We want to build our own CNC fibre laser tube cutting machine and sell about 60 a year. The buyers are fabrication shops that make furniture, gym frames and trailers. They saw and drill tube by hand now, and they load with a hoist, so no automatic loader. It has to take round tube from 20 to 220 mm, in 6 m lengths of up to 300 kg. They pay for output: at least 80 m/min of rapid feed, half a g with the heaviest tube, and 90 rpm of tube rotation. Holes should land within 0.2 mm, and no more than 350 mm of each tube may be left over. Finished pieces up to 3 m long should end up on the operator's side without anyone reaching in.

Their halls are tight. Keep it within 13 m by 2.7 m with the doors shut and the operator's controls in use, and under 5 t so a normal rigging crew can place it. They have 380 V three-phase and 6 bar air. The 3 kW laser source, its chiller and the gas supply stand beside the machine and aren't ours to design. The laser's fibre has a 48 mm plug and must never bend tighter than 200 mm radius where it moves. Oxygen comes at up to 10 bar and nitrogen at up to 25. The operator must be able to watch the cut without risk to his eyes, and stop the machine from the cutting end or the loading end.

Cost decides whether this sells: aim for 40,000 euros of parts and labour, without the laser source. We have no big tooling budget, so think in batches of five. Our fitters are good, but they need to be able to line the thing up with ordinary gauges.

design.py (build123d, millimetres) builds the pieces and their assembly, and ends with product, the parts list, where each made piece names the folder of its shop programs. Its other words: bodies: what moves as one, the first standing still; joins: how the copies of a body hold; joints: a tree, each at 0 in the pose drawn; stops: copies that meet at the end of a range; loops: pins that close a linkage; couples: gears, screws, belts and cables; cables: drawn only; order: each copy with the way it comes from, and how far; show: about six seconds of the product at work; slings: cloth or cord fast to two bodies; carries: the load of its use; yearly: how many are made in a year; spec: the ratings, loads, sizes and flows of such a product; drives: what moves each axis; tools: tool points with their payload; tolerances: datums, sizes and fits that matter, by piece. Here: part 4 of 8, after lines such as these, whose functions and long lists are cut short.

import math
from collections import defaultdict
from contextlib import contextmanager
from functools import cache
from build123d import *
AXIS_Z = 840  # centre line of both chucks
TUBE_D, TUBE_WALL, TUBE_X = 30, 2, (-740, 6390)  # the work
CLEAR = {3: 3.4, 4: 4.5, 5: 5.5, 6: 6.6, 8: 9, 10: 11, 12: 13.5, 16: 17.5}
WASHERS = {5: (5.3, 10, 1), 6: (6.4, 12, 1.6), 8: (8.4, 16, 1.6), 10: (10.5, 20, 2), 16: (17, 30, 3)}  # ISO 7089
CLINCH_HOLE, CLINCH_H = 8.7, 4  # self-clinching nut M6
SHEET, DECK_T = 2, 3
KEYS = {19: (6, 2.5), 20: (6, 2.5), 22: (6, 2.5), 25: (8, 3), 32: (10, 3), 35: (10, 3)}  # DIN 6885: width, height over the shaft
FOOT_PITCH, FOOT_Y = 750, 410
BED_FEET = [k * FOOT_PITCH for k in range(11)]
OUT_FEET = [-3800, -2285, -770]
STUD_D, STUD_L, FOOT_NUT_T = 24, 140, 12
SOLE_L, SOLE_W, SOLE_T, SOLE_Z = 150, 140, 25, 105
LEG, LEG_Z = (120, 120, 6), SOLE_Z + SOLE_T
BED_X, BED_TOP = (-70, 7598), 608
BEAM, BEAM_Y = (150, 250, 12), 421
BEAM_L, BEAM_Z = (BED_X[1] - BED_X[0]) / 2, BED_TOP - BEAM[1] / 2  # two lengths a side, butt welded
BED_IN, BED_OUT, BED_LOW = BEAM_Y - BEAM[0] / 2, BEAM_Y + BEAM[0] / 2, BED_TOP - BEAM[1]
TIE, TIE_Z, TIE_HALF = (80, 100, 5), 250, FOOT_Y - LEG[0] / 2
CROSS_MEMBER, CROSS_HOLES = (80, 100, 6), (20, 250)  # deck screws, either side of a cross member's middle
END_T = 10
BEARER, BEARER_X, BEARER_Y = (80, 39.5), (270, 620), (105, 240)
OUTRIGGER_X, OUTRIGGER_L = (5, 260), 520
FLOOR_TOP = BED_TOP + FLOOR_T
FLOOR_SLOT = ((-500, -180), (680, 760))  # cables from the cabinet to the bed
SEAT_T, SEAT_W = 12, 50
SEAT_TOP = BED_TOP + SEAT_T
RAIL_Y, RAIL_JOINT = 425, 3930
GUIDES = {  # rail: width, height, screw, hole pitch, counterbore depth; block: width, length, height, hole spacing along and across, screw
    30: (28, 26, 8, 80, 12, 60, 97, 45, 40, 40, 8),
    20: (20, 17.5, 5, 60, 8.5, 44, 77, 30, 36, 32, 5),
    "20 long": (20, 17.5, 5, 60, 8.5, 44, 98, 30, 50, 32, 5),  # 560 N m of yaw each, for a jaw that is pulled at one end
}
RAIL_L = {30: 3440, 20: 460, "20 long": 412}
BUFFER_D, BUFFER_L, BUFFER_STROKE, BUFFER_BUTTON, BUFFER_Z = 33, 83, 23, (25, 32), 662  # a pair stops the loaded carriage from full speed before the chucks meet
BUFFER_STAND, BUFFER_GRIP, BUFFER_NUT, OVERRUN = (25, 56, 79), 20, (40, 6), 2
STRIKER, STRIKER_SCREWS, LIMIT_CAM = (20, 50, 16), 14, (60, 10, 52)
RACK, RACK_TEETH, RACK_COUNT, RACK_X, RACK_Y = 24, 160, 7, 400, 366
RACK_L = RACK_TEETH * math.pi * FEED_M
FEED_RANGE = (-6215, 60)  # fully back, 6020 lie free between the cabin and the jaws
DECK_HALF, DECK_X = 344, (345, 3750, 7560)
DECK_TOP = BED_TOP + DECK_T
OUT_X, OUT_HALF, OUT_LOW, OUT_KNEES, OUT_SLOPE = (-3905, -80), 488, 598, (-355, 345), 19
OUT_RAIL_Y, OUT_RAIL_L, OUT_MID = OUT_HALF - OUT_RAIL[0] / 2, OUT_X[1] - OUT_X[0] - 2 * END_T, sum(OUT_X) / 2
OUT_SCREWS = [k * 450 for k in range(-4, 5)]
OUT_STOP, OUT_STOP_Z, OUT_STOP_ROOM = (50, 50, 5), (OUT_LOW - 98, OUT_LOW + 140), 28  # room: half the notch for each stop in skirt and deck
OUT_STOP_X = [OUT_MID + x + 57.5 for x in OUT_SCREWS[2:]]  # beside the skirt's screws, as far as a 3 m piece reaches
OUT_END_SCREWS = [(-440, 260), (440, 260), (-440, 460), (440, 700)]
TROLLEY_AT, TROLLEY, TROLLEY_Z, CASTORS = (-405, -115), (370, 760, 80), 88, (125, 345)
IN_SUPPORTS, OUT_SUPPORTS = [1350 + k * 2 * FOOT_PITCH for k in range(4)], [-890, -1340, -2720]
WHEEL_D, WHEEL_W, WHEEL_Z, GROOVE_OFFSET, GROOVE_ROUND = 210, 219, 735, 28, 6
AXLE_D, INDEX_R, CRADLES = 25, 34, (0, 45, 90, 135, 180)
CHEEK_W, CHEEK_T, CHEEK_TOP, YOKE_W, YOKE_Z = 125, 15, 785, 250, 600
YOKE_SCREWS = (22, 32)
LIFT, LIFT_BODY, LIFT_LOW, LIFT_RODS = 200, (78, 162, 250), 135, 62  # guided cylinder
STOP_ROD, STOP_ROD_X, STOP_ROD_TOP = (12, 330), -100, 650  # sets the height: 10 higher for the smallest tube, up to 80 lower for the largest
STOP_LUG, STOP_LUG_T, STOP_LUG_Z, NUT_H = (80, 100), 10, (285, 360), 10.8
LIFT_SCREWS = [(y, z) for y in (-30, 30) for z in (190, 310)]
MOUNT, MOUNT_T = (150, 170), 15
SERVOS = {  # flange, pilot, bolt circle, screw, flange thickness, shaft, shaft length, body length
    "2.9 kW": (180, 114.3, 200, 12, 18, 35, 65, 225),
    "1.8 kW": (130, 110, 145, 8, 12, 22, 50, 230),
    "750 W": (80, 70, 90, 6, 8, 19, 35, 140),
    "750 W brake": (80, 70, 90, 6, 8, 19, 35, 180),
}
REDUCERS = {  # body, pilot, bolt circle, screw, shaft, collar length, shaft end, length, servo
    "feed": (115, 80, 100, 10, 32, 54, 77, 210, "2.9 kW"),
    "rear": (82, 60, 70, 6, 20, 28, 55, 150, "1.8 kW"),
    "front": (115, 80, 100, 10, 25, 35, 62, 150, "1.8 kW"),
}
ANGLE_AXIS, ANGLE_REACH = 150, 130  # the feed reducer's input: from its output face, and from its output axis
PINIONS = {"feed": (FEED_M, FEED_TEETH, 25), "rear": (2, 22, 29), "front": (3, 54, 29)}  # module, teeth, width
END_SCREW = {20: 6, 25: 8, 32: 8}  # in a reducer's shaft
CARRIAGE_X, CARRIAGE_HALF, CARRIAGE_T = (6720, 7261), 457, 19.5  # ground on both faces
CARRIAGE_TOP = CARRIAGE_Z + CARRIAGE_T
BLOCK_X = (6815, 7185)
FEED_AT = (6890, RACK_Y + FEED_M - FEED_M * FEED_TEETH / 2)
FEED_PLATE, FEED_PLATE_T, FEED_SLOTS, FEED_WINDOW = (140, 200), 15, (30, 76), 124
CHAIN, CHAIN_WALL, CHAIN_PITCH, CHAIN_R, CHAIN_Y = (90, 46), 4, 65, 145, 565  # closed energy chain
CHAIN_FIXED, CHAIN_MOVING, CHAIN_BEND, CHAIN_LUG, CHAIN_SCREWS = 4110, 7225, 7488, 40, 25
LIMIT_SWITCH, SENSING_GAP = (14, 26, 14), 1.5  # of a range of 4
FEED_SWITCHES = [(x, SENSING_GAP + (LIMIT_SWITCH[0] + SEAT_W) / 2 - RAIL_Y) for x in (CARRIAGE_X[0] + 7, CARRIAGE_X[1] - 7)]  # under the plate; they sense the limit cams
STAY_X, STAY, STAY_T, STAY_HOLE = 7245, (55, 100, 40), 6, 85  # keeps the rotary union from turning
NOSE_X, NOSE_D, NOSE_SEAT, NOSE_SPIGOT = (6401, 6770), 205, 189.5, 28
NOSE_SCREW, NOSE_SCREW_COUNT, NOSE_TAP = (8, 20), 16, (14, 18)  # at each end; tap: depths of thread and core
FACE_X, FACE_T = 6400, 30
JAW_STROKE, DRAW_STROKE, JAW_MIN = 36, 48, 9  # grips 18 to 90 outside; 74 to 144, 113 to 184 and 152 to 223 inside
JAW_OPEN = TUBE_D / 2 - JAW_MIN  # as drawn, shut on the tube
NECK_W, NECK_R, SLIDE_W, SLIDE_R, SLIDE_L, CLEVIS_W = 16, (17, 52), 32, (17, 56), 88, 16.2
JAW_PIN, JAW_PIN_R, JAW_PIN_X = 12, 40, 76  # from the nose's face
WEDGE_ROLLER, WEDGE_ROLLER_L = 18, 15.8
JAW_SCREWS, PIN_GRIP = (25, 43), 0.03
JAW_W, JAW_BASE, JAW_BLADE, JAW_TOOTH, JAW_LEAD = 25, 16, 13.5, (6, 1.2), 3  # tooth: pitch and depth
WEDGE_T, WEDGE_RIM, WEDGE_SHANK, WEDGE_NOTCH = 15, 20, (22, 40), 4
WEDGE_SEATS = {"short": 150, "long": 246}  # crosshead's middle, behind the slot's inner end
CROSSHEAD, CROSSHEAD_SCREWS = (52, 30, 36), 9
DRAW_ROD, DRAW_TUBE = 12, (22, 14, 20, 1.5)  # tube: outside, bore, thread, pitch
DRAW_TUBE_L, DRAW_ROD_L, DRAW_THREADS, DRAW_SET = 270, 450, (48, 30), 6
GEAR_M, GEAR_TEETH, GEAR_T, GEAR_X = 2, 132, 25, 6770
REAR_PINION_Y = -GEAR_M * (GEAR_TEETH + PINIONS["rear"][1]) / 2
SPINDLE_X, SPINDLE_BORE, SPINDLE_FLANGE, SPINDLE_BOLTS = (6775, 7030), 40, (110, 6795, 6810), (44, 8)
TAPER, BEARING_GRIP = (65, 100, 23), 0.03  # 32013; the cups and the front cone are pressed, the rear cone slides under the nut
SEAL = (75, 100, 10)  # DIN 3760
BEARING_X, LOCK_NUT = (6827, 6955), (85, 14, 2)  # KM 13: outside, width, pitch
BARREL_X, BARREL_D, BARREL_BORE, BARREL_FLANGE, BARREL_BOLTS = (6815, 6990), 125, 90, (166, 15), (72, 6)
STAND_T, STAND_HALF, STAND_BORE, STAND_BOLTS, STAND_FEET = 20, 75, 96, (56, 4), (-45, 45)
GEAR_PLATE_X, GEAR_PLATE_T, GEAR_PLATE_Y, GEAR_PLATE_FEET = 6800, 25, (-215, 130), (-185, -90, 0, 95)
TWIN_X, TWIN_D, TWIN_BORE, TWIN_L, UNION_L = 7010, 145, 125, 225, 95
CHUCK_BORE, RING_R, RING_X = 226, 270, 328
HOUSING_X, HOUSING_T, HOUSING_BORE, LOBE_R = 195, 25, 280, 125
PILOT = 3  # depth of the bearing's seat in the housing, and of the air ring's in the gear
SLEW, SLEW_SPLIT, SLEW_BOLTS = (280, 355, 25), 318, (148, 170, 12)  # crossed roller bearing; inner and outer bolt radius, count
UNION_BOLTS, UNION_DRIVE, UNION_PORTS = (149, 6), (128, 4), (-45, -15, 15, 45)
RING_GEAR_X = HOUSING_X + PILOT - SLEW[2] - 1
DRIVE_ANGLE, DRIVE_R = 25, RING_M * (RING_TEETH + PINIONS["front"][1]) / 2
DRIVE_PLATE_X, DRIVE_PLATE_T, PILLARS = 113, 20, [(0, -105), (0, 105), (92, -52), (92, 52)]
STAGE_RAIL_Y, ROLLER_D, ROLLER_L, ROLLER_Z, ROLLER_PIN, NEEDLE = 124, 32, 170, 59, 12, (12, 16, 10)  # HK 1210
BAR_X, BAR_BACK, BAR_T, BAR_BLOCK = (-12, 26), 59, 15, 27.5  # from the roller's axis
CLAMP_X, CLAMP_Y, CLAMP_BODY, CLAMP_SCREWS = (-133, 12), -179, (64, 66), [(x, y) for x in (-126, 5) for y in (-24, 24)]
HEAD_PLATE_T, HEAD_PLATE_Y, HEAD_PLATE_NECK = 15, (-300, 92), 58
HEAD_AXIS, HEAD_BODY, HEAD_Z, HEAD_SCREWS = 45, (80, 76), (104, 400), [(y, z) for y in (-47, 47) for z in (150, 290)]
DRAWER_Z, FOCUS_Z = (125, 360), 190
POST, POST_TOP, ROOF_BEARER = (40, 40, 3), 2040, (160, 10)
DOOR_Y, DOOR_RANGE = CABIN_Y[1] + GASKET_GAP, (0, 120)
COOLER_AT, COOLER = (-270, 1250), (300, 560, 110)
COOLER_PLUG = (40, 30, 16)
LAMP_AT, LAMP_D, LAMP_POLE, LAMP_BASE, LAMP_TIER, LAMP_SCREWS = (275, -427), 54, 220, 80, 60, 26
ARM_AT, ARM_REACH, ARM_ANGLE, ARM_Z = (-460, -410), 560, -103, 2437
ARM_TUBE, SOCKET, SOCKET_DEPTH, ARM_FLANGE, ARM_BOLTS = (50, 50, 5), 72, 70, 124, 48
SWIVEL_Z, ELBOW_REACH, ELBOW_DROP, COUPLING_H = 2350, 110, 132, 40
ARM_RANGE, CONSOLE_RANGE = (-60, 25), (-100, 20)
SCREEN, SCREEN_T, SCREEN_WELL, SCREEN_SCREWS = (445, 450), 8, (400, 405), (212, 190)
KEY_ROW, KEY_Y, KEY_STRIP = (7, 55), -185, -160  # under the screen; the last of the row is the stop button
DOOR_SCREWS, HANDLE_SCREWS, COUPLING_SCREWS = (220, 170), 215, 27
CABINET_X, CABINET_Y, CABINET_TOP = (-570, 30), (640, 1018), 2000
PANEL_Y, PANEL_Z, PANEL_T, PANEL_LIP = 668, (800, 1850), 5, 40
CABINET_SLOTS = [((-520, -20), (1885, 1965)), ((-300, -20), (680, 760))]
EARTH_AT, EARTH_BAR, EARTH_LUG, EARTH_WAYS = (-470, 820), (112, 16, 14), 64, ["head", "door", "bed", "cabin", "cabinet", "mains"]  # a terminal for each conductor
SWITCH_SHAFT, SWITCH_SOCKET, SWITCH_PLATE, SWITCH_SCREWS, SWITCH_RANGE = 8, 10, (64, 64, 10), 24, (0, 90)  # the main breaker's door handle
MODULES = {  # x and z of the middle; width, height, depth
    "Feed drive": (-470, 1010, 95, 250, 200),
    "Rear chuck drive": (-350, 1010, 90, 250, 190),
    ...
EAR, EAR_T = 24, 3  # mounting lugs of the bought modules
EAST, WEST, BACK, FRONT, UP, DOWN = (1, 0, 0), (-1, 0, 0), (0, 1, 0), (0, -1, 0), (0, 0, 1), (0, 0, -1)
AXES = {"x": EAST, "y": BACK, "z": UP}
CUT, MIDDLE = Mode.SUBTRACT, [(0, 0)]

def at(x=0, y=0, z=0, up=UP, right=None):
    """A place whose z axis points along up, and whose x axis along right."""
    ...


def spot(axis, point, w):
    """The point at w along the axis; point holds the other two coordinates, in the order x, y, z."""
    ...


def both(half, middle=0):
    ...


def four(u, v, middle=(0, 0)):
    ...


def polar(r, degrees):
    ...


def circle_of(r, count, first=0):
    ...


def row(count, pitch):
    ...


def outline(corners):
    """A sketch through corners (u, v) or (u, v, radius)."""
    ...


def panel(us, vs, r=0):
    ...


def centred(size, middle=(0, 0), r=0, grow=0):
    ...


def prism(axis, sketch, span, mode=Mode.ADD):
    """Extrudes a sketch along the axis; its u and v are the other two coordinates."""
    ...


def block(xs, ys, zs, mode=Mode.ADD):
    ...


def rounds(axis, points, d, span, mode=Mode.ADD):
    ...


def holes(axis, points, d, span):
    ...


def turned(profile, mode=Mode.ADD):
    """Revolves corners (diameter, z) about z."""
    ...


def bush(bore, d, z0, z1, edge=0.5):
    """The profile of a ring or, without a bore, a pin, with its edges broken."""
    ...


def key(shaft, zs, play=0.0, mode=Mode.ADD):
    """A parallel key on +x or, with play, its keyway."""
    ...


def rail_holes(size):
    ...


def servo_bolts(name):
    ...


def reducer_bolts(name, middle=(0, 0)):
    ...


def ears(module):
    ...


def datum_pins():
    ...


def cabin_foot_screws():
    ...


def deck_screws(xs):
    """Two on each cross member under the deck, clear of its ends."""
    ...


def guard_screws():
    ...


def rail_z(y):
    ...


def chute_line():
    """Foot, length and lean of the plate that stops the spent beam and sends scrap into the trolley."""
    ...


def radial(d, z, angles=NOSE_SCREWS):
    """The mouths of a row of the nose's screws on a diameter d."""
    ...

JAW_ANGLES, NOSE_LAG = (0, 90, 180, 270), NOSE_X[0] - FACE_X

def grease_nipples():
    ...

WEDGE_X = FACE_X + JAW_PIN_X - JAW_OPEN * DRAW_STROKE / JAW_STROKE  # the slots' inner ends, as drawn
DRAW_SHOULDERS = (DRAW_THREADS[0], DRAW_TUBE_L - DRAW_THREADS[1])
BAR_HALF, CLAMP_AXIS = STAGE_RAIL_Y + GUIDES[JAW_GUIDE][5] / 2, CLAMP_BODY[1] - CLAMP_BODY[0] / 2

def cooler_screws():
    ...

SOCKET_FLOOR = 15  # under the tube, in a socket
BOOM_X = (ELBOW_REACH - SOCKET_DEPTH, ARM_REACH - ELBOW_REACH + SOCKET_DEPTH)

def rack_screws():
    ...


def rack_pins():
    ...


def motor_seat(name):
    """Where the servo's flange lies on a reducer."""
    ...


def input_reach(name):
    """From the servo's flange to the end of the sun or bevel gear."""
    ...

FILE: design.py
HUB_SCREW = 33  # from the servo's flange


def output_tail(name):
    return ANGLE_AXIS + 20 if name == "feed" else 60


@cache
def make_reducer_input(name):
    _, _, _, _, _, shaft, reach, _ = SERVOS[REDUCERS[name][8]]
    with BuildPart() as part:
        rounds("z", MIDDLE, shaft + 20, (6, reach + 5))  # clamping hub
        rounds("z", MIDDLE, 16, (reach, input_reach(name)))
        rounds("z", MIDDLE, 30, (reach + 10, reach + 20))
        holes("z", MIDDLE, shaft, (0, reach + 1))
        key(shaft, (0, reach + 1), 0.05, CUT)
        holes("x", [(0, HUB_SCREW)], 6, (0, shaft))
    return part.part


@cache
def make_reducer_output(name):
    body, _, _, _, shaft, collar, end = REDUCERS[name][:7]
    with BuildPart() as part:
        rounds("z", MIDDLE, shaft + 10, (-output_tail(name), collar))
        rounds("z", MIDDLE, 0.6 * body, (-55, -30))  # planet carrier
        rounds("z", MIDDLE, shaft - 0.01, (collar, end))
        key(shaft, (collar + 2, end - 2))
        holes("z", MIDDLE, END_SCREW[shaft], (end - 20, end))
        if name != "feed":
            holes("z", MIDDLE, 16.5, (-output_tail(name), -34))  # round the sun gear
    return part.part


@cache
def make_taper_cone():
    bore, _, wide = TAPER
    with BuildPart() as part:
        turned([(bore, 0), (89, 0), (89, 3), (82, wide - 1), (bore, wide - 1)])
    return part.part


@cache
def make_taper_cup():
    _, d, wide = TAPER
    with BuildPart() as part:
        turned([(88.3, 5), (d, 5), (d, wide), (81.7, wide)])
    return part.part


@cache
def make_slew_ring(side):
    """The inner (-1) or outer (1) ring of the crossed roller bearing; the inner one stands 1 mm proud."""
    bore, d, wide = SLEW
    edge, race, low = (d if side > 0 else bore), SLEW_SPLIT + side * 0.05, 0 if side > 0 else -1
    with BuildPart() as part:
        turned([(edge, low), (race, low), (race, 8), (race + 8, 12), (race, 16), (race, low + wide), (edge, low + wide)])
        holes("z", circle_of(SLEW_BOLTS[side > 0], SLEW_BOLTS[2], 15), 8, (low, low + wide))
    return part.part


UNION_FLANGE = (RING_GEAR_X - HOUSING_X - HOUSING_T - 12, RING_GEAR_X - HOUSING_X - HOUSING_T)


@cache
def make_air_ring_rotor():
    with BuildPart() as part:
        turned([(CHUCK_BORE, PILOT), (SLEW[0] - 1, PILOT), (SLEW[0] - 0.04, PILOT - 0.5), (SLEW[0] - 0.04, -14), (246, -14), (246, -146), (256, -146), (256, -152), (CHUCK_BORE, -152)])
        holes("z", circle_of(*UNION_DRIVE, 60), 5, (-12, PILOT))
    return part.part


@cache
def make_air_ring_stator():
    back, face = UNION_FLANGE
    with BuildPart() as part:
        turned([(246.1, -15), (276, -15), (276, face + 15), (HOUSING_BORE - 0.1, face + 13), (HOUSING_BORE - 0.1, face), (316, face), (316, back), (276, back), (276, -145), (246.1, -145)])
        holes("z", circle_of(*UNION_BOLTS), CLEAR[6], UNION_FLANGE)
    return part.part


@cache
def make_twin_cylinder():
    bore = TWIN_BORE + 0.1
    with BuildPart() as part:
        turned([(TAPER[0], 0), (90, 0), (90, 25), (TWIN_D, 25), (TWIN_D, TWIN_L), (30, TWIN_L), (30, TWIN_L + UNION_L), (40, TWIN_L + UNION_L), (40, TWIN_L + UNION_L + 5), (0, TWIN_L + UNION_L + 5),
                (0, TWIN_L - 10), (bore, TWIN_L - 10), (bore, 125), (18.1, 125), (18.1, 115), (bore, 115), (bore, 35), (30.1, 35), (30.1, SPINDLE_X[1] - TWIN_X), (TAPER[0], SPINDLE_X[1] - TWIN_X)])
    return part.part


DRAW_TUBE_X = WEDGE_X + WEDGE_SEATS["long"] - CROSSHEAD[2] / 2 + DRAW_SET
DRAW_ROD_X = WEDGE_X + WEDGE_SEATS["short"] - CROSSHEAD[2] / 2 + DRAW_SET
PISTON_TIPS = (DRAW_TUBE_X + DRAW_SHOULDERS[1] - TWIN_X, DRAW_ROD_X + DRAW_ROD_L - 25 - TWIN_X)


@cache
def make_outer_piston():
    tip = PISTON_TIPS[0]
    with BuildPart() as part:
        turned([(DRAW_TUBE[2], tip), (30, tip), (30, 84), (TWIN_BORE, 84), (TWIN_BORE, 104), (18.1, 104), (18.1, tip + DRAW_THREADS[1] + 3), (DRAW_TUBE[2], tip + DRAW_THREADS[1] + 3)])
    return part.part


@cache
def make_inner_piston():
    tip = PISTON_TIPS[1]
    with BuildPart() as part:
        turned([(DRAW_ROD, tip), (18, tip), (18, 184), (TWIN_BORE, 184), (TWIN_BORE, 204), (0, 204), (0, tip + 30), (DRAW_ROD, tip + 30)])
    return part.part

UNION_LUG = (STAY_X - TWIN_X, STAY_X - TWIN_X + 10)


@cache
def make_rotary_union():
    lug_y = CARRIAGE_TOP + STAY_HOLE - AXIS_Z
    with BuildPart() as part:
        rounds("z", MIDDLE, 70, (UNION_LUG[0], TWIN_L + UNION_L - 0.5))
        block(both(12), (lug_y - 12, 0), UNION_LUG)
        holes("z", MIDDLE, 30.06, (TWIN_L, TWIN_L + UNION_L))
        holes("z", [(0, lug_y)], CLEAR[6], UNION_LUG)
    return part.part


@cache
def make_jaw_cylinder():
    wide, high = CLAMP_BODY
    with BuildPart() as part:
        prism("x", panel(both(wide / 2), (0, high), 4), CLAMP_X)
        holes("x", [(0, CLAMP_AXIS)], 16.1, (CLAMP_X[0] + 6, CLAMP_X[1]))
        holes("z", CLAMP_SCREWS, CLEAR[5], (0, high))
    return part.part


@cache
def make_jaw_piston():
    """Its end is x = 0."""
    with BuildPart() as part:
        rounds("x", MIDDLE, 16, (CLAMP_X[0] + 8 - JAW_MIN - ROLLER_D / 2 - BAR_X[0], 0))
        holes("x", MIDDLE, 6, (-14, 0))
    return part.part


LIFT_TOP = LIFT_LOW + LIFT_BODY[2]


@cache
def make_lift_cylinder():
    with BuildPart() as part:
        prism("z", centred(LIFT_BODY, r=6), (LIFT_LOW, LIFT_TOP))
        holes("z", [(0, y) for y in both(LIFT_RODS)], 25.06, (LIFT_LOW, LIFT_TOP))
        holes("z", MIDDLE, 20.1, (LIFT_LOW + 6, LIFT_TOP))
        holes("x", LIFT_SCREWS, CLEAR[10], both(LIFT_BODY[0]))
    return part.part


@cache
def make_lift_ram():
    with BuildPart() as part:
        prism("z", centred(LIFT_BODY, r=6, grow=-2), (LIFT_TOP + LIFT, YOKE_Z))
        rounds("z", [(0, y) for y in both(LIFT_RODS)], 25, (LIFT_TOP - 100, YOKE_Z))
        rounds("z", MIDDLE, 20, (LIFT_TOP - 40, YOKE_Z))
        holes("z", four(*YOKE_SCREWS), 10, (LIFT_TOP + LIFT, YOKE_Z))
    return part.part


CASTOR_D = 60


@cache
def make_castor_fork():
    with BuildPart() as part:
        rounds("z", MIDDLE, 10, (TROLLEY_Z, TROLLEY_Z + 16))
        rounds("z", MIDDLE, 46, (TROLLEY_Z - 16, TROLLEY_Z))
        for x in both(14):
            prism("x", outline([(-18, TROLLEY_Z - 16), (18, TROLLEY_Z - 16), (-4, CASTOR_D / 2 - 10, 5), (-26, CASTOR_D / 2 - 10, 5)]), both(1.5, x))
        rounds("x", [(-15, CASTOR_D / 2)], 8, both(17))
    return part.part


@cache
def make_castor_wheel():
    with BuildPart() as part:
        turned(bush(8.2, CASTOR_D, -11, 11, 2))
    return part.part


# ---------------------------------------------------------------- cutting head: the nozzle's tip is the origin

HEAD_FRONT = HEAD_AXIS - HEAD_BODY[0]
HEAD_EAR = 8


@cache
def make_head_body():
    half, (low, top) = HEAD_BODY[1] / 2, HEAD_Z
    with BuildPart() as part:
        prism("z", panel((HEAD_FRONT, HEAD_AXIS), both(half), 6), HEAD_Z)
        prism("x", panel(both(HEAD_PLATE_NECK - 2), (low + 30, top - 94), 6), (HEAD_AXIS - HEAD_EAR, HEAD_AXIS))
        prism("x", panel(both(half - 4), (160, 320), 8), (HEAD_FRONT - 30, HEAD_FRONT))  # focus motor and its display
        holes("z", MIDDLE, 27, HEAD_Z)
        holes("z", MIDDLE, 40.1, both(24, FOCUS_Z))
        for z in DRAWER_Z:
            block((HEAD_FRONT, 20), both(20), both(6, z), CUT)
        holes("x", HEAD_SCREWS, CLEAR[6], (HEAD_AXIS - HEAD_EAR, HEAD_AXIS))
    return part.part


@cache
def make_focus_lens():
    with BuildPart() as part:
        turned([(0, -4), (27, -2), (27, -11), (40, -11), (40, 11), (27, 11), (27, 2), (0, 4)])
    return part.part


@cache
def make_window_drawer():
    with BuildPart() as part:
        block((HEAD_FRONT, 19.9), both(19.9), both(5.9))
        prism("x", centred((60, 20), r=5), (HEAD_FRONT - 5, HEAD_FRONT))
        rounds("x", [(y, 0) for y in both(24)], 9, (HEAD_FRONT - 11, HEAD_FRONT))  # thumb screws
        for side in (-1, 1):
            holes("z", MIDDLE, 27, (side * 2, side * 6))  # either side of the glass
    return part.part


@cache
def make_sensing_cone():
    with BuildPart() as part:
        turned([(19.5, 30), (27, 30), (27, 44), (24, 44), (24, 50), (52, HEAD_Z[0] - 14), (60, HEAD_Z[0] - 14), (60, HEAD_Z[0]), (27, HEAD_Z[0]), (12, 50), (12, 36), (19.5, 36)])
    return part.part


@cache
def make_ceramic_ring():
    with BuildPart() as part:
        turned([(8, 19), (15, 19), (19.5, 28), (19.5, 36), (8, 36)])
    return part.part


@cache
def make_nozzle():
    with BuildPart() as part:
        turned([(1.5, 0), (4, 0), (11, 12), (11, 19), (8, 19), (8, 25), (5, 25)])
    return part.part


PLUG_H = 110


@cache
def make_fibre_plug():
    with BuildPart() as part:
        turned([(0, -20), (26.9, -20), (26.9, 0), (48, 0), (48, 40), (30, 40), (30, 80), (16, 90), (16, PLUG_H), (0, PLUG_H)])
    return part.part


# ---------------------------------------------------------------- console arm, screen and stack light

SOCKET_L = SOCKET_FLOOR + SOCKET_DEPTH
STOP_R, STOP_PIN, CABLE_WAY = 31, 5, 36


def tube_seat(axis, span, mouth_to_screw):
    """The pocket for a length of the arm's tube, and the holes for its two screws."""
    prism(axis, centred(ARM_TUBE, r=2 * ARM_TUBE[2], grow=0.1), span, CUT)
    holes("y", [(mouth_to_screw, 0) if axis == "x" else (0, mouth_to_screw)], CLEAR[5], both(SOCKET))


def socket_section():
    return centred((SOCKET, SOCKET), r=8)


@cache
def make_arm_base():
    with BuildPart() as part:
        prism("z", centred((ARM_FLANGE, ARM_FLANGE), r=14), (0, 10))
        prism("z", socket_section(), (0, SOCKET_L))
        tube_seat("z", (SOCKET_FLOOR, SOCKET_L), SOCKET_L - SOCKET_DEPTH / 2)
        holes("z", MIDDLE, CABLE_WAY, (0, SOCKET_L))
        holes("z", four(ARM_BOLTS, ARM_BOLTS), CLEAR[8], (0, 10))
    return part.part


def swivel_socket(start, end):
    """Its journal stands on z = 0; the other part's stop pin runs in the slot from start to end."""
    with BuildPart() as part:
        prism("z", socket_section(), (-SOCKET_L, 0))
        turned([(0, 0), (50, 0), (50, 18), (56, 18), (56, 26), (0, 26)])
        tube_seat("z", (-SOCKET_L, -SOCKET_FLOOR), SOCKET_DEPTH / 2 - SOCKET_L)
        holes("z", MIDDLE, CABLE_WAY, (-SOCKET_L, 26))
        with BuildSketch():
            SlotArc(Edge.make_three_point_arc(*[polar(STOP_R, a) for a in (start, (start + end) / 2, end)]), STOP_PIN + 0.1)
        extrude(amount=-7, mode=CUT)
    return part.part


def swivel_bush(side):
    """The friction bush round a journal that enters at z = 0 toward side, and the stop pin."""
    turned([(d, side * z) for d, z in ((0, 0), (50.04, 0), (50.04, 17.96), (56.1, 17.96), (56.1, 26.1), (0, 26.1))], CUT)
    rounds("z", [(STOP_R, 0)], STOP_PIN, (-6 * side, side))


@cache
def make_swivel_socket():
    return swivel_socket(*[ARM_ANGLE + a for a in ARM_RANGE])


@cache
def make_swivel_head():
    """The boom's axis is x."""
    low = SWIVEL_Z - ARM_Z
    with BuildPart() as neck:
        prism("z", socket_section(), (0, -low + SOCKET / 2))
        swivel_bush(1)
    with BuildPart() as part:
        add(Pos(0, 0, low) * neck.part)
        prism("x", centred((SOCKET, SOCKET), r=7, grow=-1), (0, ELBOW_REACH))
        prism("z", panel((-SOCKET / 2 + 4, ELBOW_REACH - 15), both(SOCKET / 2 - 10), 6), (SOCKET / 2 - 2, SOCKET / 2 + 5))  # lid
        tube_seat("x", (BOOM_X[0], ELBOW_REACH), ELBOW_REACH - SOCKET_DEPTH / 2)
        holes("z", MIDDLE, CABLE_WAY, (low, CABLE_WAY / 2))
        holes("x", MIDDLE, CABLE_WAY - 2, (0, ELBOW_REACH))
    return part.part


@cache
def make_arm_elbow():
    half = SOCKET / 2
    with BuildPart() as part:
        prism("y", outline([(-ELBOW_REACH, half), (half - 50, half, 10), (half, half - 50, 10), (half, -ELBOW_DROP), (-half, -ELBOW_DROP), (-half, -half, 20), (-ELBOW_REACH, -half)]), both(half))
        tube_seat("x", (-ELBOW_REACH, -BOOM_X[0]), SOCKET_DEPTH / 2 - ELBOW_REACH)
        tube_seat("z", (-ELBOW_DROP, SOCKET_DEPTH - ELBOW_DROP), SOCKET_DEPTH / 2 - ELBOW_DROP)
        prism("y", outline([(-45, 17), (-20, 17), (17, -20), (17, -65), (-17, -65), (-17, -17), (-45, -17)]), both(CABLE_WAY / 2), CUT)
    return part.part


@cache
def make_coupling_socket():
    return swivel_socket(*[ARM_ANGLE - a for a in CONSOLE_RANGE[::-1]])


@cache
def make_coupling_flange():
    with BuildPart() as part:
        prism("z", socket_section(), (-COUPLING_H, 0))
        swivel_bush(-1)
        holes("z", MIDDLE, CABLE_WAY, (-COUPLING_H, 0))
        holes("z", four(COUPLING_SCREWS, COUPLING_SCREWS), 6, (-COUPLING_H, 14 - COUPLING_H))
    return part.part


KEYS_AT = [(-x, KEY_Y) for x in row(*KEY_ROW)]  # from the operator's left


@cache
def make_screen():
    w, h = SCREEN
    with BuildPart() as part:
        prism("z", centred(SCREEN, r=6), (-SCREEN_T, 0))
        prism("z", panel(both(SCREEN_WELL[0] / 2 - 1), (KEY_STRIP, SCREEN_WELL[1] / 2 - 1), 6), (0, 50))
        prism("z", panel(both(w / 2 - 25), (75 - h / 2, h / 2 - 25)), (-SCREEN_T, 1 - SCREEN_T), CUT)
        rounds("z", KEYS_AT[:-1], 26, (-SCREEN_T - 8, 0))
        holes("z", KEYS_AT[-1:], 22.5, (-SCREEN_T, 0))
        holes("z", four(*SCREEN_SCREWS), 4, (-6.5, 0))
    return part.part


@cache
def make_handle():
    with BuildPart() as part:
        rounds("y", [(0, 36)], 20, both(HANDLE_SCREWS + 10))
        for y in both(HANDLE_SCREWS):
            prism("y", outline([(-13, 0), (13, 0), (13, 50, 12), (-13, 50, 12)]), both(15, y))
        holes("z", [(0, y) for y in both(HANDLE_SCREWS)], 6, (0, 14))
    return part.part


@cache
def make_lamp_stand():
    top = LAMP_POLE + LAMP_BASE
    with BuildPart() as part:
        turned([(12, 0), (70, 0), (70, 5), (30, 5), (26, 24), (18, 24), (18, LAMP_POLE), (LAMP_D - 10, LAMP_POLE), (LAMP_D, LAMP_POLE + 10), (LAMP_D, top), (0, top), (0, 30), (12, 30)])
        holes("z", circle_of(LAMP_SCREWS, 3), CLEAR[4], (0, 5))
    return part.part


@cache
def make_lamp_tier():
    with BuildPart() as part:
        turned(bush(0, LAMP_D, 0, LAMP_TIER, 2))
    return part.part


# ---------------------------------------------------------------- electric and pneumatic units

PLUG = 10  # how far a socket stands off


@cache
def make_module(w, h, deep):
    """A unit with its back on y = 0, a lug above and below, a row of terminals on top and one underneath."""
    with BuildPart() as part:
        prism("y", centred((w, h), r=3), (0, deep))
        prism("y", centred((20, h + 2 * EAR), r=3), (0, EAR_T))
        block(both(w / 2 - 5), (deep - 26, deep - 4), both(h / 2 + PLUG))
        prism("y", centred((0.6 * w, 0.25 * h), (0, 0.25 * h), 2), (deep - 1.5, deep), CUT)  # display
        holes("y", ears((0, 0, w, h, deep)), CLEAR[5], (0, EAR_T))
    return part.part


@cache
def make_main_breaker():
    w, h, deep = MODULES["Main breaker"][2:]
    with BuildPart() as part:
        add(make_module(w, h, deep))
        rounds("y", MIDDLE, SWITCH_SHAFT, (deep, CABINET_Y[1] - PANEL_Y))
    return part.part


SWITCH_PIN_R, SWITCH_HUB = 20, 16


@cache
def make_switch_plate():
    """It lies on the door at z = 0; the handle's pin runs in its slot."""
    top, (start, end) = SWITCH_PLATE[2], SWITCH_RANGE
    with BuildPart() as part:
        prism("z", centred(SWITCH_PLATE, r=6), (0, top))
        rounds("z", MIDDLE, 22, (-SHEET, 0))
        holes("z", MIDDLE, SWITCH_HUB + 0.06, (-SHEET, top))
        holes("z", [(side * SWITCH_SCREWS, -side * SWITCH_SCREWS) for side in (-1, 1)], CLEAR[6], (0, top))
        with BuildSketch(Plane.XY.offset(top)):
            SlotArc(Edge.make_three_point_arc(*[polar(SWITCH_PIN_R, a) for a in (start, (start + end) / 2, end)]), STOP_PIN + 0.1)
        extrude(amount=-5, mode=CUT)
    return part.part


@cache
def make_switch_handle():
    top = SWITCH_PLATE[2] + 0.05
    with BuildPart() as part:
        floor = CABINET_Y[1] + 1 - DOOR_Y - SHEET
        mouth = floor - 1 - SWITCH_SOCKET
        turned([(0, floor), (SWITCH_SHAFT + 1.5, floor), (SWITCH_SHAFT + 1.5, mouth + 4), (18, mouth), (21, mouth), (21, -SHEET - 0.05), (SWITCH_HUB, -SHEET - 0.05), (SWITCH_HUB, top), (0, top)])  # a funnel finds the shaft
        rounds("z", MIDDLE, 52, (top, top + 8))
        prism("z", centred((14, 50), r=5), (top, top + 28))
        rounds("z", [(SWITCH_PIN_R, 0)], STOP_PIN, (top - 4, top))
    return part.part


@cache
def make_cable_bush():
    with BuildPart() as part:
        turned([(8, -ROOF_BEARER[1] - SHEET), (14.2, -ROOF_BEARER[1] - SHEET), (14.2, 0), (20, 0), (20, 2), (8, 2)])
    return part.part


@cache
def make_lugged_block(w, deep, h, lug):
    """A small unit on z = 0, with a screw through a lug at each end."""
    with BuildPart() as part:
        prism("z", centred((w, deep), r=3), (0, h))
        prism("z", centred((2 * lug + 14, 16), r=4), (0, 4))
        holes("z", [(x, 0) for x in both(lug)], CLEAR[5], (0, 4))
    return part.part


@cache
def make_earth_bar():
    with BuildPart() as part:
        add(make_lugged_block(*EARTH_BAR, EARTH_LUG))
        rounds("z", [(x, 0) for x in row(len(EARTH_WAYS), 18)], 10, (0, EARTH_BAR[2] + 4))
    return part.part


@cache
def make_grease_block():
    with BuildPart() as part:
        prism("z", centred((90, 24), r=4), (0, 14))
        rounds("z", [(x, 0) for x in row(4, 16)], 8, (0, 24))  # nipples
        holes("z", [(x, 0) for x in both(36)], 5, (0, 11))
    return part.part


@cache
def make_cooler():
    with BuildPart() as part:
        prism("y", centred(COOLER, COOLER_AT, 10), (0, COOLER[2]))
        for z in row(12, 30):
            prism("y", centred((COOLER[0] - 60, 12), (COOLER_AT[0], COOLER_AT[1] + z)), (COOLER[2] - 5, COOLER[2]), CUT)
        prism("y", centred(COOLER_PLUG, COOLER_AT), (-COOLER_PLUG[2], 0))
        holes("y", cooler_screws(), 6, (0, 14))
    return part.part


@cache
def make_chain_bracket():
    """The chain's end link, on its centre line; the chain goes on toward +x."""
    wide, high = CHAIN
    lug = (-high / 2 - CHAIN_WALL, -high / 2)
    with BuildPart() as part:
        prism("x", centred(CHAIN, r=3, grow=CHAIN_WALL), (0, CHAIN_PITCH))
        prism("x", centred(CHAIN), (0, CHAIN_PITCH), CUT)
        block((-CHAIN_LUG, 0), both(wide / 2), lug)
        holes("z", [(-CHAIN_LUG / 2, y) for y in both(CHAIN_SCREWS)], CLEAR[6], lug)
    return part.part


@cache
def make_work_tube():
    with BuildPart() as part:
        rounds("x", MIDDLE, TUBE_D, TUBE_X)
        holes("x", MIDDLE, TUBE_D - 2 * TUBE_WALL, TUBE_X)
    return part.part


# ---------------------------------------------------------------- where the pieces go, in the order of assembly

# Cap screws are of class 12.9. Every thread on the carriage, the chucks and the slides takes medium threadlocker, which isn't listed as a join
places, bodies, joins, order = defaultdict(list), defaultdict(list, frame=[]), [], []
benches = [order]
HERE = Location()


def rounded(vector):
    return [round(c, 4) + 0.0 for c in vector]


def way_of(frame, way=UP):
    return rounded((frame * Pos(*way)).position - frame.position)


def point_of(frame, *point):
    return rounded((frame * Pos(*point)).position)


def name_copies(piece, spots, body):
    first = len(places[piece]) + 1
    places[piece] += spots
    names = [f"{piece}-{first + k}" for k in range(len(spots))]
    bodies[body] += names
    return names


def put(piece, spots, way=None, travel=300, body="frame"):
    """Places copies, which come from way (along their own z, if none is given)."""
    spots = spots if isinstance(spots, list) else [spots]
    names, steps = name_copies(piece, spots, body), defaultdict(list)
    for name, place in zip(names, spots):
        steps[tuple(way or way_of(place))].append(name)
    benches[-1] += [{"put": copies, "from": list(side), "travel": travel} for side, copies in steps.items()]
    return names


def put_unit(parts, way, travel=300):
    """Places the parts (piece, place, body) of one bought unit."""
    names = [name_copies(piece, [place], body)[0] for piece, place, body in parts]
    benches[-1].append({"put": names, "from": list(way), "travel": travel})
    return names


@contextmanager
def aside(name, way, travel):
    """What is put inside is built on a bench, and fitted as one."""
    benches.append([])
    yield
    order.append({"group": name, "steps": benches.pop()})
    benches[-1].append({"put": ["@" + name], "from": list(way), "travel": travel})


def on(frame, axis, points, w, side=1):
    return [frame * at(*spot(axis, p, w), up=tuple(side * c for c in AXES[axis])) for p in points]


def screw(kind, d, length, spots, body="frame"):
    return put(f"{kind} screw M{d}x{length}", spots, travel=length + 2, body=body)


def washed(d, length, spots, body="frame"):
    """Cap screws on washers."""
    put(f"Washer M{d}", spots, travel=10, body=body)
    screw("Cap", d, length, [place * Pos(0, 0, WASHERS[d][2]) for place in spots], body)


def join(how, these, those):
    """Joins the copies pair by pair; a single copy is joined to all the others."""
    count = max(len(these), len(those))
    joins.extend([a, b, how] for a, b in zip(these * (count // len(these)), those * (count // len(those))))


def weld_on(piece, spots, way, *others, travel=300, body="frame"):
    names = put(piece, spots, way, travel, body)
    for those in others:
        join("weld", names, those)
    return names


def clinch(frame, axis, points, w, side, sheet, body="frame"):
    join("press", put("Clinch nut", on(frame, axis, points, w, side), travel=10, body=body), sheet)


def earth_stud(point, y, side, sheet, body="frame"):
    """One lug is screwed down on a clinch nut, which is pressed into bare metal and masked from the paint."""
    clinch(HERE, "y", [point], y, side, sheet, body)
    washed(6, 8, on(HERE, "y", [point], y + side * CLINCH_H, side), body)


ENTRIES = {"Floor grommet": ("z", FLOOR_TOP + SHEET, 1, FLOOR_SLOT), "Upper grommet": ("y", CABINET_Y[0], -1, CABINET_SLOTS[0]), "Lower grommet": ("y", CABINET_Y[0], -1, CABINET_SLOTS[1])}


def fit_feet(xs, legs):
    """Foot plates on the legs; the feet's studs level the frame, and a nut locks each."""
    points = [(x, y) for y in both(FOOT_Y) for x in xs]
    weld_on("Foot plate", on(HERE, "z", points, SOLE_Z), DOWN, legs, travel=30)
    return points


def stand_on(points):
    put("Foot nut", on(HERE, "z", points, SOLE_Z - FOOT_NUT_T), DOWN, 20)
    put("Levelling foot", on(HERE, "z", points, 0), DOWN, 60)


def legs_at(xs, y):
    return [at(x, y, LEG_Z, up=WEST, right=UP) for x in xs]


TRAVEL_ENDS = [at(x + reach + side * OVERRUN, 0, BUFFER_Z, right=(side, 0, 0)) for x, reach, side in zip(CARRIAGE_X, FEED_RANGE, (-1, 1))]  # the buffers' faces; x points outward
STAND_AT = BUFFER_BUTTON[1] + BUFFER_STROKE + BUFFER_GRIP


def build_bed():
    """MIG fillet welds throughout. The bed is then stress relieved at 600 C, and its seats and bearers are ground, drilled and reamed in one set-up."""
    sides = ((-BEAM_Y, UP), (BEAM_Y, DOWN))
    ties = put("Bed tie", [at(x, -TIE_HALF, TIE_Z, right=BACK) for x in BED_FEET], UP)
    legs = [weld_on("Bed leg", legs_at(BED_FEET, y), (0, math.copysign(1, y), 0), ties) for y in both(FOOT_Y)]
    front = put("Front beam", [at(BED_X[0], y, BEAM_Z, up=up) for y, up in sides], UP)
    rear = weld_on("Rear beam", [at(BED_X[0] + BEAM_L, y, BEAM_Z, up=up) for y, up in sides], UP, front)

    def beams(xs, side):
        return [(front if x < BED_X[0] + BEAM_L else rear)[side] for x in xs]

    for side in (0, 1):
        join("weld", legs[side], beams(BED_FEET, side))
    feet = fit_feet(BED_FEET, legs[0] + legs[1])
    weld_on("Cross member", [at(x, 0, BED_TOP - CROSS_MEMBER[1] / 2) for x in BED_FEET[1:]], UP, beams(BED_FEET[1:], 0), beams(BED_FEET[1:], 1))
    weld_on("Chuck bearer", [at(x, 0, BED_TOP) for x in BEARER_X], UP, front[:1], front[1:])
    weld_on("Bed end plate", at(BED_X[0] - END_T), WEST, front)
    weld_on("Bed end plate", at(BED_X[1]), EAST, rear)
    for x, under, end, (switch, y), reach in zip(both(RAIL_L[30] / 2, RAIL_JOINT), (front, rear), TRAVEL_ENDS, FEED_SWITCHES, FEED_RANGE):
        out = way_of(end, EAST)
        weld_on("Rail seat", at(x, -RAIL_Y, BED_TOP), UP, under[:1])
        weld_on("Master seat", at(x, RAIL_Y, BED_TOP), UP, under[1:])
        weld_on("Buffer stand", [at(point_of(end, STAND_AT, 0, 0)[0], v, BED_TOP, right=out) for v in both(RAIL_Y)], UP, under)
        cam_y = y + SENSING_GAP + (LIMIT_SWITCH[0] + LIMIT_CAM[1]) / 2
        weld_on("Limit cam", at(switch + reach + out[0] * (LIMIT_SWITCH[1] / 2 + OVERRUN), cam_y, BED_TOP, right=out), UP, under[:1])
    for k, under in enumerate((front, rear)):
        weld_on("Rack seat", at(RACK_X + (k + 0.5) * RACK_COUNT * RACK_L / 2, RACK_Y, BED_TOP), UP, under[1:])
    outriggers = weld_on("Outrigger", [at(x, BED_OUT, BEAM_Z, right=BACK) for x in OUTRIGGER_X], BACK, front[1:])
    weld_on("Cabin floor", at(z=BED_TOP), UP, outriggers)
    weld_on("Cabin pad", at(*cabin_foot_screws()[0], BED_TOP), UP, front[:1])
    stubs = weld_on("Support stub", [at(x + LIFT_BODY[0] / 2 + MOUNT_T, 0, TIE_Z) for x in IN_SUPPORTS], WEST, ties[2::2][:4], travel=100)
    weld_on("Support mount", [at(x + LIFT_BODY[0] / 2, 0, TIE_Z) for x in IN_SUPPORTS], WEST, stubs, travel=100)
    stand_on(feet)


def build_outfeed_frame():
    start, to_tie = OUT_X[0] + END_T, LIFT_BODY[0] / 2 + MOUNT_T + TIE[0] / 2
    inner = TIE_HALF - TIE[0]
    rails = put("Bottom rail", [at(start, y, TIE_Z) for y in both(TIE_HALF - TIE[0] / 2)], UP)
    ties = weld_on("Outfeed tie", [at(x, -inner, TIE_Z, right=BACK) for x in [x + to_tie for x in OUT_SUPPORTS] + OUT_FEET[:2]], UP, rails[:1], rails[1:])
    weld_on("Support mount", [at(x + LIFT_BODY[0] / 2, 0, TIE_Z) for x in OUT_SUPPORTS], WEST, ties[:3], travel=100)
    near = weld_on("Near outfeed leg", legs_at(OUT_FEET, -FOOT_Y), FRONT, rails[:1])
    far = weld_on("Far outfeed leg", legs_at(OUT_FEET, FOOT_Y), BACK, rails[1:])
    feet = fit_feet(OUT_FEET, near + far)
    weld_on("Outfeed rib", [at(x + LEG[0] / 2) for x in OUT_FEET[1:]], UP, near[1:], far[1:], travel=500)
    tops = weld_on("Top rail", at(OUT_MID, -OUT_RAIL_Y, rail_z(-OUT_RAIL_Y)), UP, near)
    tops += weld_on("Top rail", at(OUT_MID, OUT_RAIL_Y, rail_z(OUT_RAIL_Y), right=WEST), UP, far)
    weld_on("Outfeed stop", [at(x, -OUT_HALF - OUT_STOP[1] / 2, OUT_STOP_Z[0], up=WEST, right=UP) for x in OUT_STOP_X], FRONT, tops[:1])
    weld_on("Outfeed end plate", at(OUT_X[0]), WEST, rails, tops)
    plate = weld_on("Outfeed end plate", at(OUT_X[1] - END_T), EAST, rails, tops)
    hopper = weld_on("Hopper", HERE, UP, plate, travel=700)
    weld_on("Hopper side", HERE, UP, hopper, plate, travel=700)
    foot, _, lean = chute_line()
    weld_on("Chute", at(*foot) * Rot(0, -lean, 0), UP, hopper, travel=700)
    stand_on(feet)
    put("Outfeed end panel", at(OUT_X[0] - SHEET), WEST, 30)
    screw("Button", 6, 12, on(HERE, "x", OUT_END_SCREWS, OUT_X[0] - SHEET, -1))
    for side, name in ((-1, "Near outfeed skirt"), (1, "Far outfeed skirt")):
        put(name, HERE, (0, side, 0), 30)
        screw("Button", 6, 8, on(HERE, "y", [(OUT_MID + x, rail_z(side * OUT_HALF)) for x in OUT_SCREWS], side * (OUT_HALF + SHEET), side))


SUPPORTS = {f"infeed support {k + 1}": x for k, x in enumerate(IN_SUPPORTS)} | {f"outfeed support {k + 1}": x for k, x in enumerate(OUT_SUPPORTS)}


def build_support(body, x):
    here = at(x)
    put_unit([("Lift cylinder", here, "frame"), ("Lift ram", here, body)], UP, 700)
    screw("Cap", 10, 90, on(here, "x", LIFT_SCREWS[::2], -LIFT_BODY[0] / 2, -1))
    put("Stop lug", here, WEST, 20)
    screw("Cap", 10, 100, on(here, "x", LIFT_SCREWS[1::2], -LIFT_BODY[0] / 2 - STOP_LUG_T, -1))
    with aside(body, UP, 100):
        yoke = put("Support yoke", at(x, 0, YOKE_Z), body=body)
        weld_on("Support cheek", [at(x, y, WHEEL_Z) for y in both((YOKE_W - CHEEK_T) / 2)], UP, yoke, body=body)
    screw("Cap", 10, 25, on(here, "z", four(*YOKE_SCREWS), YOKE_Z + CHEEK_T), body)
    rod, under = at(x + STOP_ROD_X), STOP_LUG_Z[1] - STOP_LUG_T
    put("Stop rod", rod * Pos(0, 0, STOP_ROD_TOP), UP, STOP_ROD[1], body)
    for z, way in ((under - NUT_H, DOWN), (under - 2 * NUT_H, DOWN), (YOKE_Z + CHEEK_T, UP), (STOP_ROD_TOP - NUT_H, UP)):  # two jammed as the stop, a lock nut, and one locked on as its head
        put("Stop nut", rod * Pos(0, 0, z), way, 40, body)
    hub = at(x, 0, WHEEL_Z, up=FRONT, right=UP)
    put("Support wheel", hub, UP, body=body)
    put("Support axle", hub, FRONT, YOKE_W + 5, body)
    for side in (-1, 1):
        put("Large washer M10", on(hub, "z", MIDDLE, side * YOKE_W / 2, side), travel=10, body=body)
        screw("Button", 10, 20, on(hub, "z", MIDDLE, side * (YOKE_W / 2 + 2.5), side), body)
    screw("Cap", 8, 30, on(hub, "z", [(INDEX_R, 0)], YOKE_W / 2), body)


def fit_rail(size, frame, rest, length, body="frame"):
    """A rail on its seat, with all its screws; rest names the piece."""
    _, h, d, _, sink = GUIDES[size][:5]
    put(rest, frame, travel=60, body=body)
    screw("Cap", d, length, on(frame, "z", [(x, 0) for x in rail_holes(size)], h - sink), body)


def build_guides():
    put("Front deck", at(z=BED_TOP))
    with aside("rear deck", UP, 100):
        clinch(HERE, "z", guard_screws(), BED_TOP, -1, put("Rear deck", at(z=BED_TOP)))
    screw("Button", 6, 10, on(HERE, "z", deck_screws(DECK_X[:2]) + deck_screws(DECK_X[1:]), DECK_TOP))
    for k, x in reversed(list(enumerate(both(RAIL_L[30] / 2, RAIL_JOINT), 1))):
        join("press", put("Datum pin", on(at(x, RAIL_Y), "z", datum_pins(), BED_TOP), travel=20), [f"Master seat-{k}"])
        for y in both(RAIL_Y):
            fit_rail(30, at(x, y, SEAT_TOP), "Feed rail", 25)
        if x > RAIL_JOINT:  # the blocks go on at the joint, with their oil nipples facing each other
            for u, way in zip(BLOCK_X[::-1], (WEST, EAST)):
                put("Feed block", [at(u, y, SEAT_TOP, right=way) for y in both(RAIL_Y)], WEST, u - RAIL_JOINT + 70, "carriage")
    for k in range(RACK_COUNT):
        rack = at(RACK_X + k * RACK_L, RACK_Y, SEAT_TOP)
        put("Feed rack", rack, travel=60)
        screw("Cap", 6, 25, on(rack, "z", rack_screws(), RACK - 7))
        for n, pin in enumerate(put("Rack pin", on(rack, "z", rack_pins(), -SEAT_T), travel=40), 2 * k):
            join("press", [pin], [f"Rack seat-{1 + n // RACK_COUNT}"])
    for end in TRAVEL_ENDS:
        points = [(y, 0) for y in both(RAIL_Y)]
        put("Buffer nut", on(end, "x", points, STAND_AT, -1), UP, 60)
        put("Buffer", on(end, "x", points, 0, -1), way_of(end, EAST), STAND_AT + BUFFER_STAND[0] + 5)
        put("Buffer nut", on(end, "x", points, STAND_AT + BUFFER_STAND[0]), travel=BUFFER_L)


def fit_servo(name, label, seat, body, rotor, length):
    flange_t, d = SERVOS[name][4], SERVOS[name][3]
    names = put_unit([(f"{label} servo", seat, body), (f"{label} rotor", seat, rotor)], way_of(seat, DOWN), 80)
    screw("Cap", d, length, on(seat, "z", servo_bolts(name), -flange_t, -1), body)
    return names


def fit_reducer(name, frame, plate_t, kind, length, phase, body):
    """A reducer on its plate, its pinion turned to mesh, and its servo."""
    title, (_, _, _, d, shaft, collar, _, _, servo) = name.capitalize(), REDUCERS[name]
    turned_to, seat, pinion_body = frame * Rot(0, 0, phase), frame * motor_seat(name), f"{name} pinion"
    put_unit([(f"{title} reducer", frame, body), (f"{title} reducer input", seat, f"{name} motor"), (f"{title} reducer output", turned_to, pinion_body)], way_of(frame, DOWN), 100)
    screw(kind, d, length, on(frame, "z", reducer_bolts(name), plate_t), body)
    end, washer = collar + PINIONS[name][2], END_SCREW[shaft]
    put(f"{title} pinion", turned_to * Pos(0, 0, collar), travel=40, body=pinion_body)
    put(f"Shaft washer {shaft}", frame * Pos(0, 0, end), travel=10, body=pinion_body)
    screw("Button", washer, 20, on(frame, "z", MIDDLE, end + SHAFT_WASHER_T), pinion_body)
    fit_servo(servo, "Feed" if name == "feed" else "Chuck", seat, body, f"{name} motor", 40 if name == "feed" else 30)
    motor_shaft = SERVOS[servo][5]
    put("Set screw M6x6", on(seat, "x", [(0, HUB_SCREW)], motor_shaft / 2 + KEYS[motor_shaft][1] + 6), travel=80, body=f"{name} motor")


SHAFT_WASHER_T = 2.5


def along(x):
    """A frame on the tube's axis: z toward the rear, x across the bed, y up."""
    return at(x, 0, AXIS_Z, up=EAST)


def against(x):
    """The same, with z toward the outfeed."""
    return at(x, 0, AXIS_Z, up=WEST)


FEED_DRIVE = at(*FEED_AT, CARRIAGE_TOP + FEED_PLATE_T, up=DOWN)
REAR_DRIVE = at(GEAR_PLATE_X + GEAR_PLATE_T, REAR_PINION_Y, AXIS_Z, up=WEST, right=FRONT)
FRONT_DRIVE = along(DRIVE_PLATE_X) * Rot(0, 0, DRIVE_ANGLE) * Pos(DRIVE_R, 0)
REAR_JAWS = [along(FACE_X) * Rot(0, 0, a) for a in JAW_ANGLES]
DRAWS = {"short": "inner draw", "long": "outer draw"}

def build_draw():
    """Rod and tube are tightened in their pistons on the bench; the cylinder then screws on the spindle, and the crossheads are set in the open and locked."""
    twin = along(TWIN_X)
    with aside("draw cylinder", EAST, SPINDLE_X[1] - DRAW_ROD_X + 10):
        put_unit([("Twin cylinder", twin, "rear chuck"), ("Outer piston", twin, DRAWS["long"]), ("Inner piston", twin, DRAWS["short"]), ("Rotary union", twin, "carriage")], EAST, 150)
        put("Draw rod", along(DRAW_ROD_X + DRAW_ROD_L), WEST, 130, DRAWS["short"])
        put("Draw tube", along(DRAW_TUBE_X), WEST, 380, DRAWS["long"])
    for kind, name, turn in (("long", "Tube", 90), ("short", "Rod", 0)):
        seat = along(WEDGE_X + WEDGE_SEATS[kind]) * Rot(0, 0, turn)
        put(f"{name} lock nut", seat * Pos(0, 0, CROSSHEAD[2] / 2), WEST, 160, DRAWS[kind])
        put(f"{name} crosshead", seat, WEST, 150, DRAWS[kind])


def build_rear_jaws():
    """Jaws 1 and 3 follow the draw rod, jaws 2 and 4 the draw tube round it. The nose goes on last, and is greased through its nipples."""
    turning, wedges = "rear chuck", [along(WEDGE_X) * Rot(0, 0, a) for a in JAW_ANGLES]
    pins = [jaw * at(JAW_PIN_R + JAW_OPEN, 0, JAW_PIN_X, up=BACK) for jaw in REAR_JAWS]
    put("Short wedge", wedges[0], way_of(wedges[0], BACK), 40, DRAWS["short"])
    for wedge_at in wedges[1::2]:
        put("Long wedge", wedge_at, way_of(wedge_at, EAST), 40, DRAWS["long"])
    for k, (wedge_at, kind) in enumerate(zip(wedges, 2 * list(DRAWS))):
        screw("Cap", 6, 22, on(wedge_at, "x", [(0, z) for z in both(CROSSHEAD_SCREWS, WEDGE_SEATS[kind])], WEDGE_SHANK[1]), DRAWS[kind])
        put("Wedge roller", pins[k] * Pos(0, 0, -WEDGE_ROLLER_L / 2), travel=20, body=f"rear jaw {k + 1}")
    with aside("chuck face", WEST, 100):
        put("Chuck face", along(FACE_X), body=turning)
        for k, jaw in enumerate(REAR_JAWS):
            body, opened = f"rear jaw {k + 1}", jaw * Pos(JAW_OPEN, 0)
            put("Jaw slide", opened, EAST, 40, body)
            put("Rear jaw", opened * Pos(0, 0, -0.04), WEST, 20, body)
            screw("Cap", 8, 25, on(opened, "z", [(x, 0) for x in JAW_SCREWS], -JAW_BASE - 0.04, -1), body)
    for k, pin in enumerate(pins, 1):
        join("press", put("Jaw pin", pin * Pos(0, 0, -SLIDE_W / 2), travel=SLIDE_W + 2, body=f"rear jaw {k}"), [f"Jaw slide-{k}"])
    put("Chuck nose", along(NOSE_X[0]), WEST, 440, turning)
    screw("Sunk", *NOSE_SCREW, [along(x) * p for x in (FACE_X + FACE_T / 2, NOSE_X[1] - NOSE_SPIGOT / 2) for p in radial(NOSE_D, 0)], turning)
    put("Grease nipple", [along(NOSE_X[0]) * p for p in grease_nipples()], travel=10, body=turning)


def build_rear_chuck():
    fixed, turning = "carriage", "rear chuck"
    barrel = put("Barrel", along(BARREL_X[0]), body=fixed)
    back = BEARING_X[1] + TAPER[2]
    with aside("spindle", WEST, 230):
        spindle = put("Spindle", along(SPINDLE_X[0]), body=turning)
        seal = put("Lip seal", along(BARREL_X[0]), EAST, 220, fixed)  # pushed home through the flange's holes
        first = put_unit([("Taper cone", along(BEARING_X[0]), turning), ("Taper cup", along(BEARING_X[0]), fixed)], EAST, 210)
    second = put_unit([("Taper cone", against(back), turning), ("Taper cup", against(back), fixed)], EAST, 80)
    join("press", first[:1], spindle)
    join("press", [first[1], second[1], *seal], barrel)
    put("Seal ring", along(back), EAST, 60, turning)
    join("press", put("Lip seal", along(BARREL_X[1] - SEAL[2]), EAST, 60, fixed), barrel)
    put("Spindle nut", along(back + SEAL[2] + 2), EAST, 50, turning)
    put("Gear plate", along(GEAR_PLATE_X), WEST, 60, fixed)
    screw("Cap", 8, 35, on(along(GEAR_PLATE_X + GEAR_PLATE_T), "z", circle_of(*BARREL_BOLTS), BARREL_FLANGE[1]), fixed)
    put("Barrel stand", along(BARREL_X[1]), EAST, 50, fixed)
    screw("Cap", 5, 30, on(along(BARREL_X[1]), "z", circle_of(*STAND_BOLTS, 45), STAND_T), fixed)
    fit_reducer("rear", REAR_DRIVE, GEAR_PLATE_T, "Button", 35, 180 + 180 / PINIONS["rear"][1], fixed)
    put("Spindle gear", along(GEAR_X), WEST, 50, turning)
    screw("Cap", 8, 40, on(along(GEAR_X), "z", circle_of(*SPINDLE_BOLTS), 0, -1), turning)
    build_draw()
    build_rear_jaws()
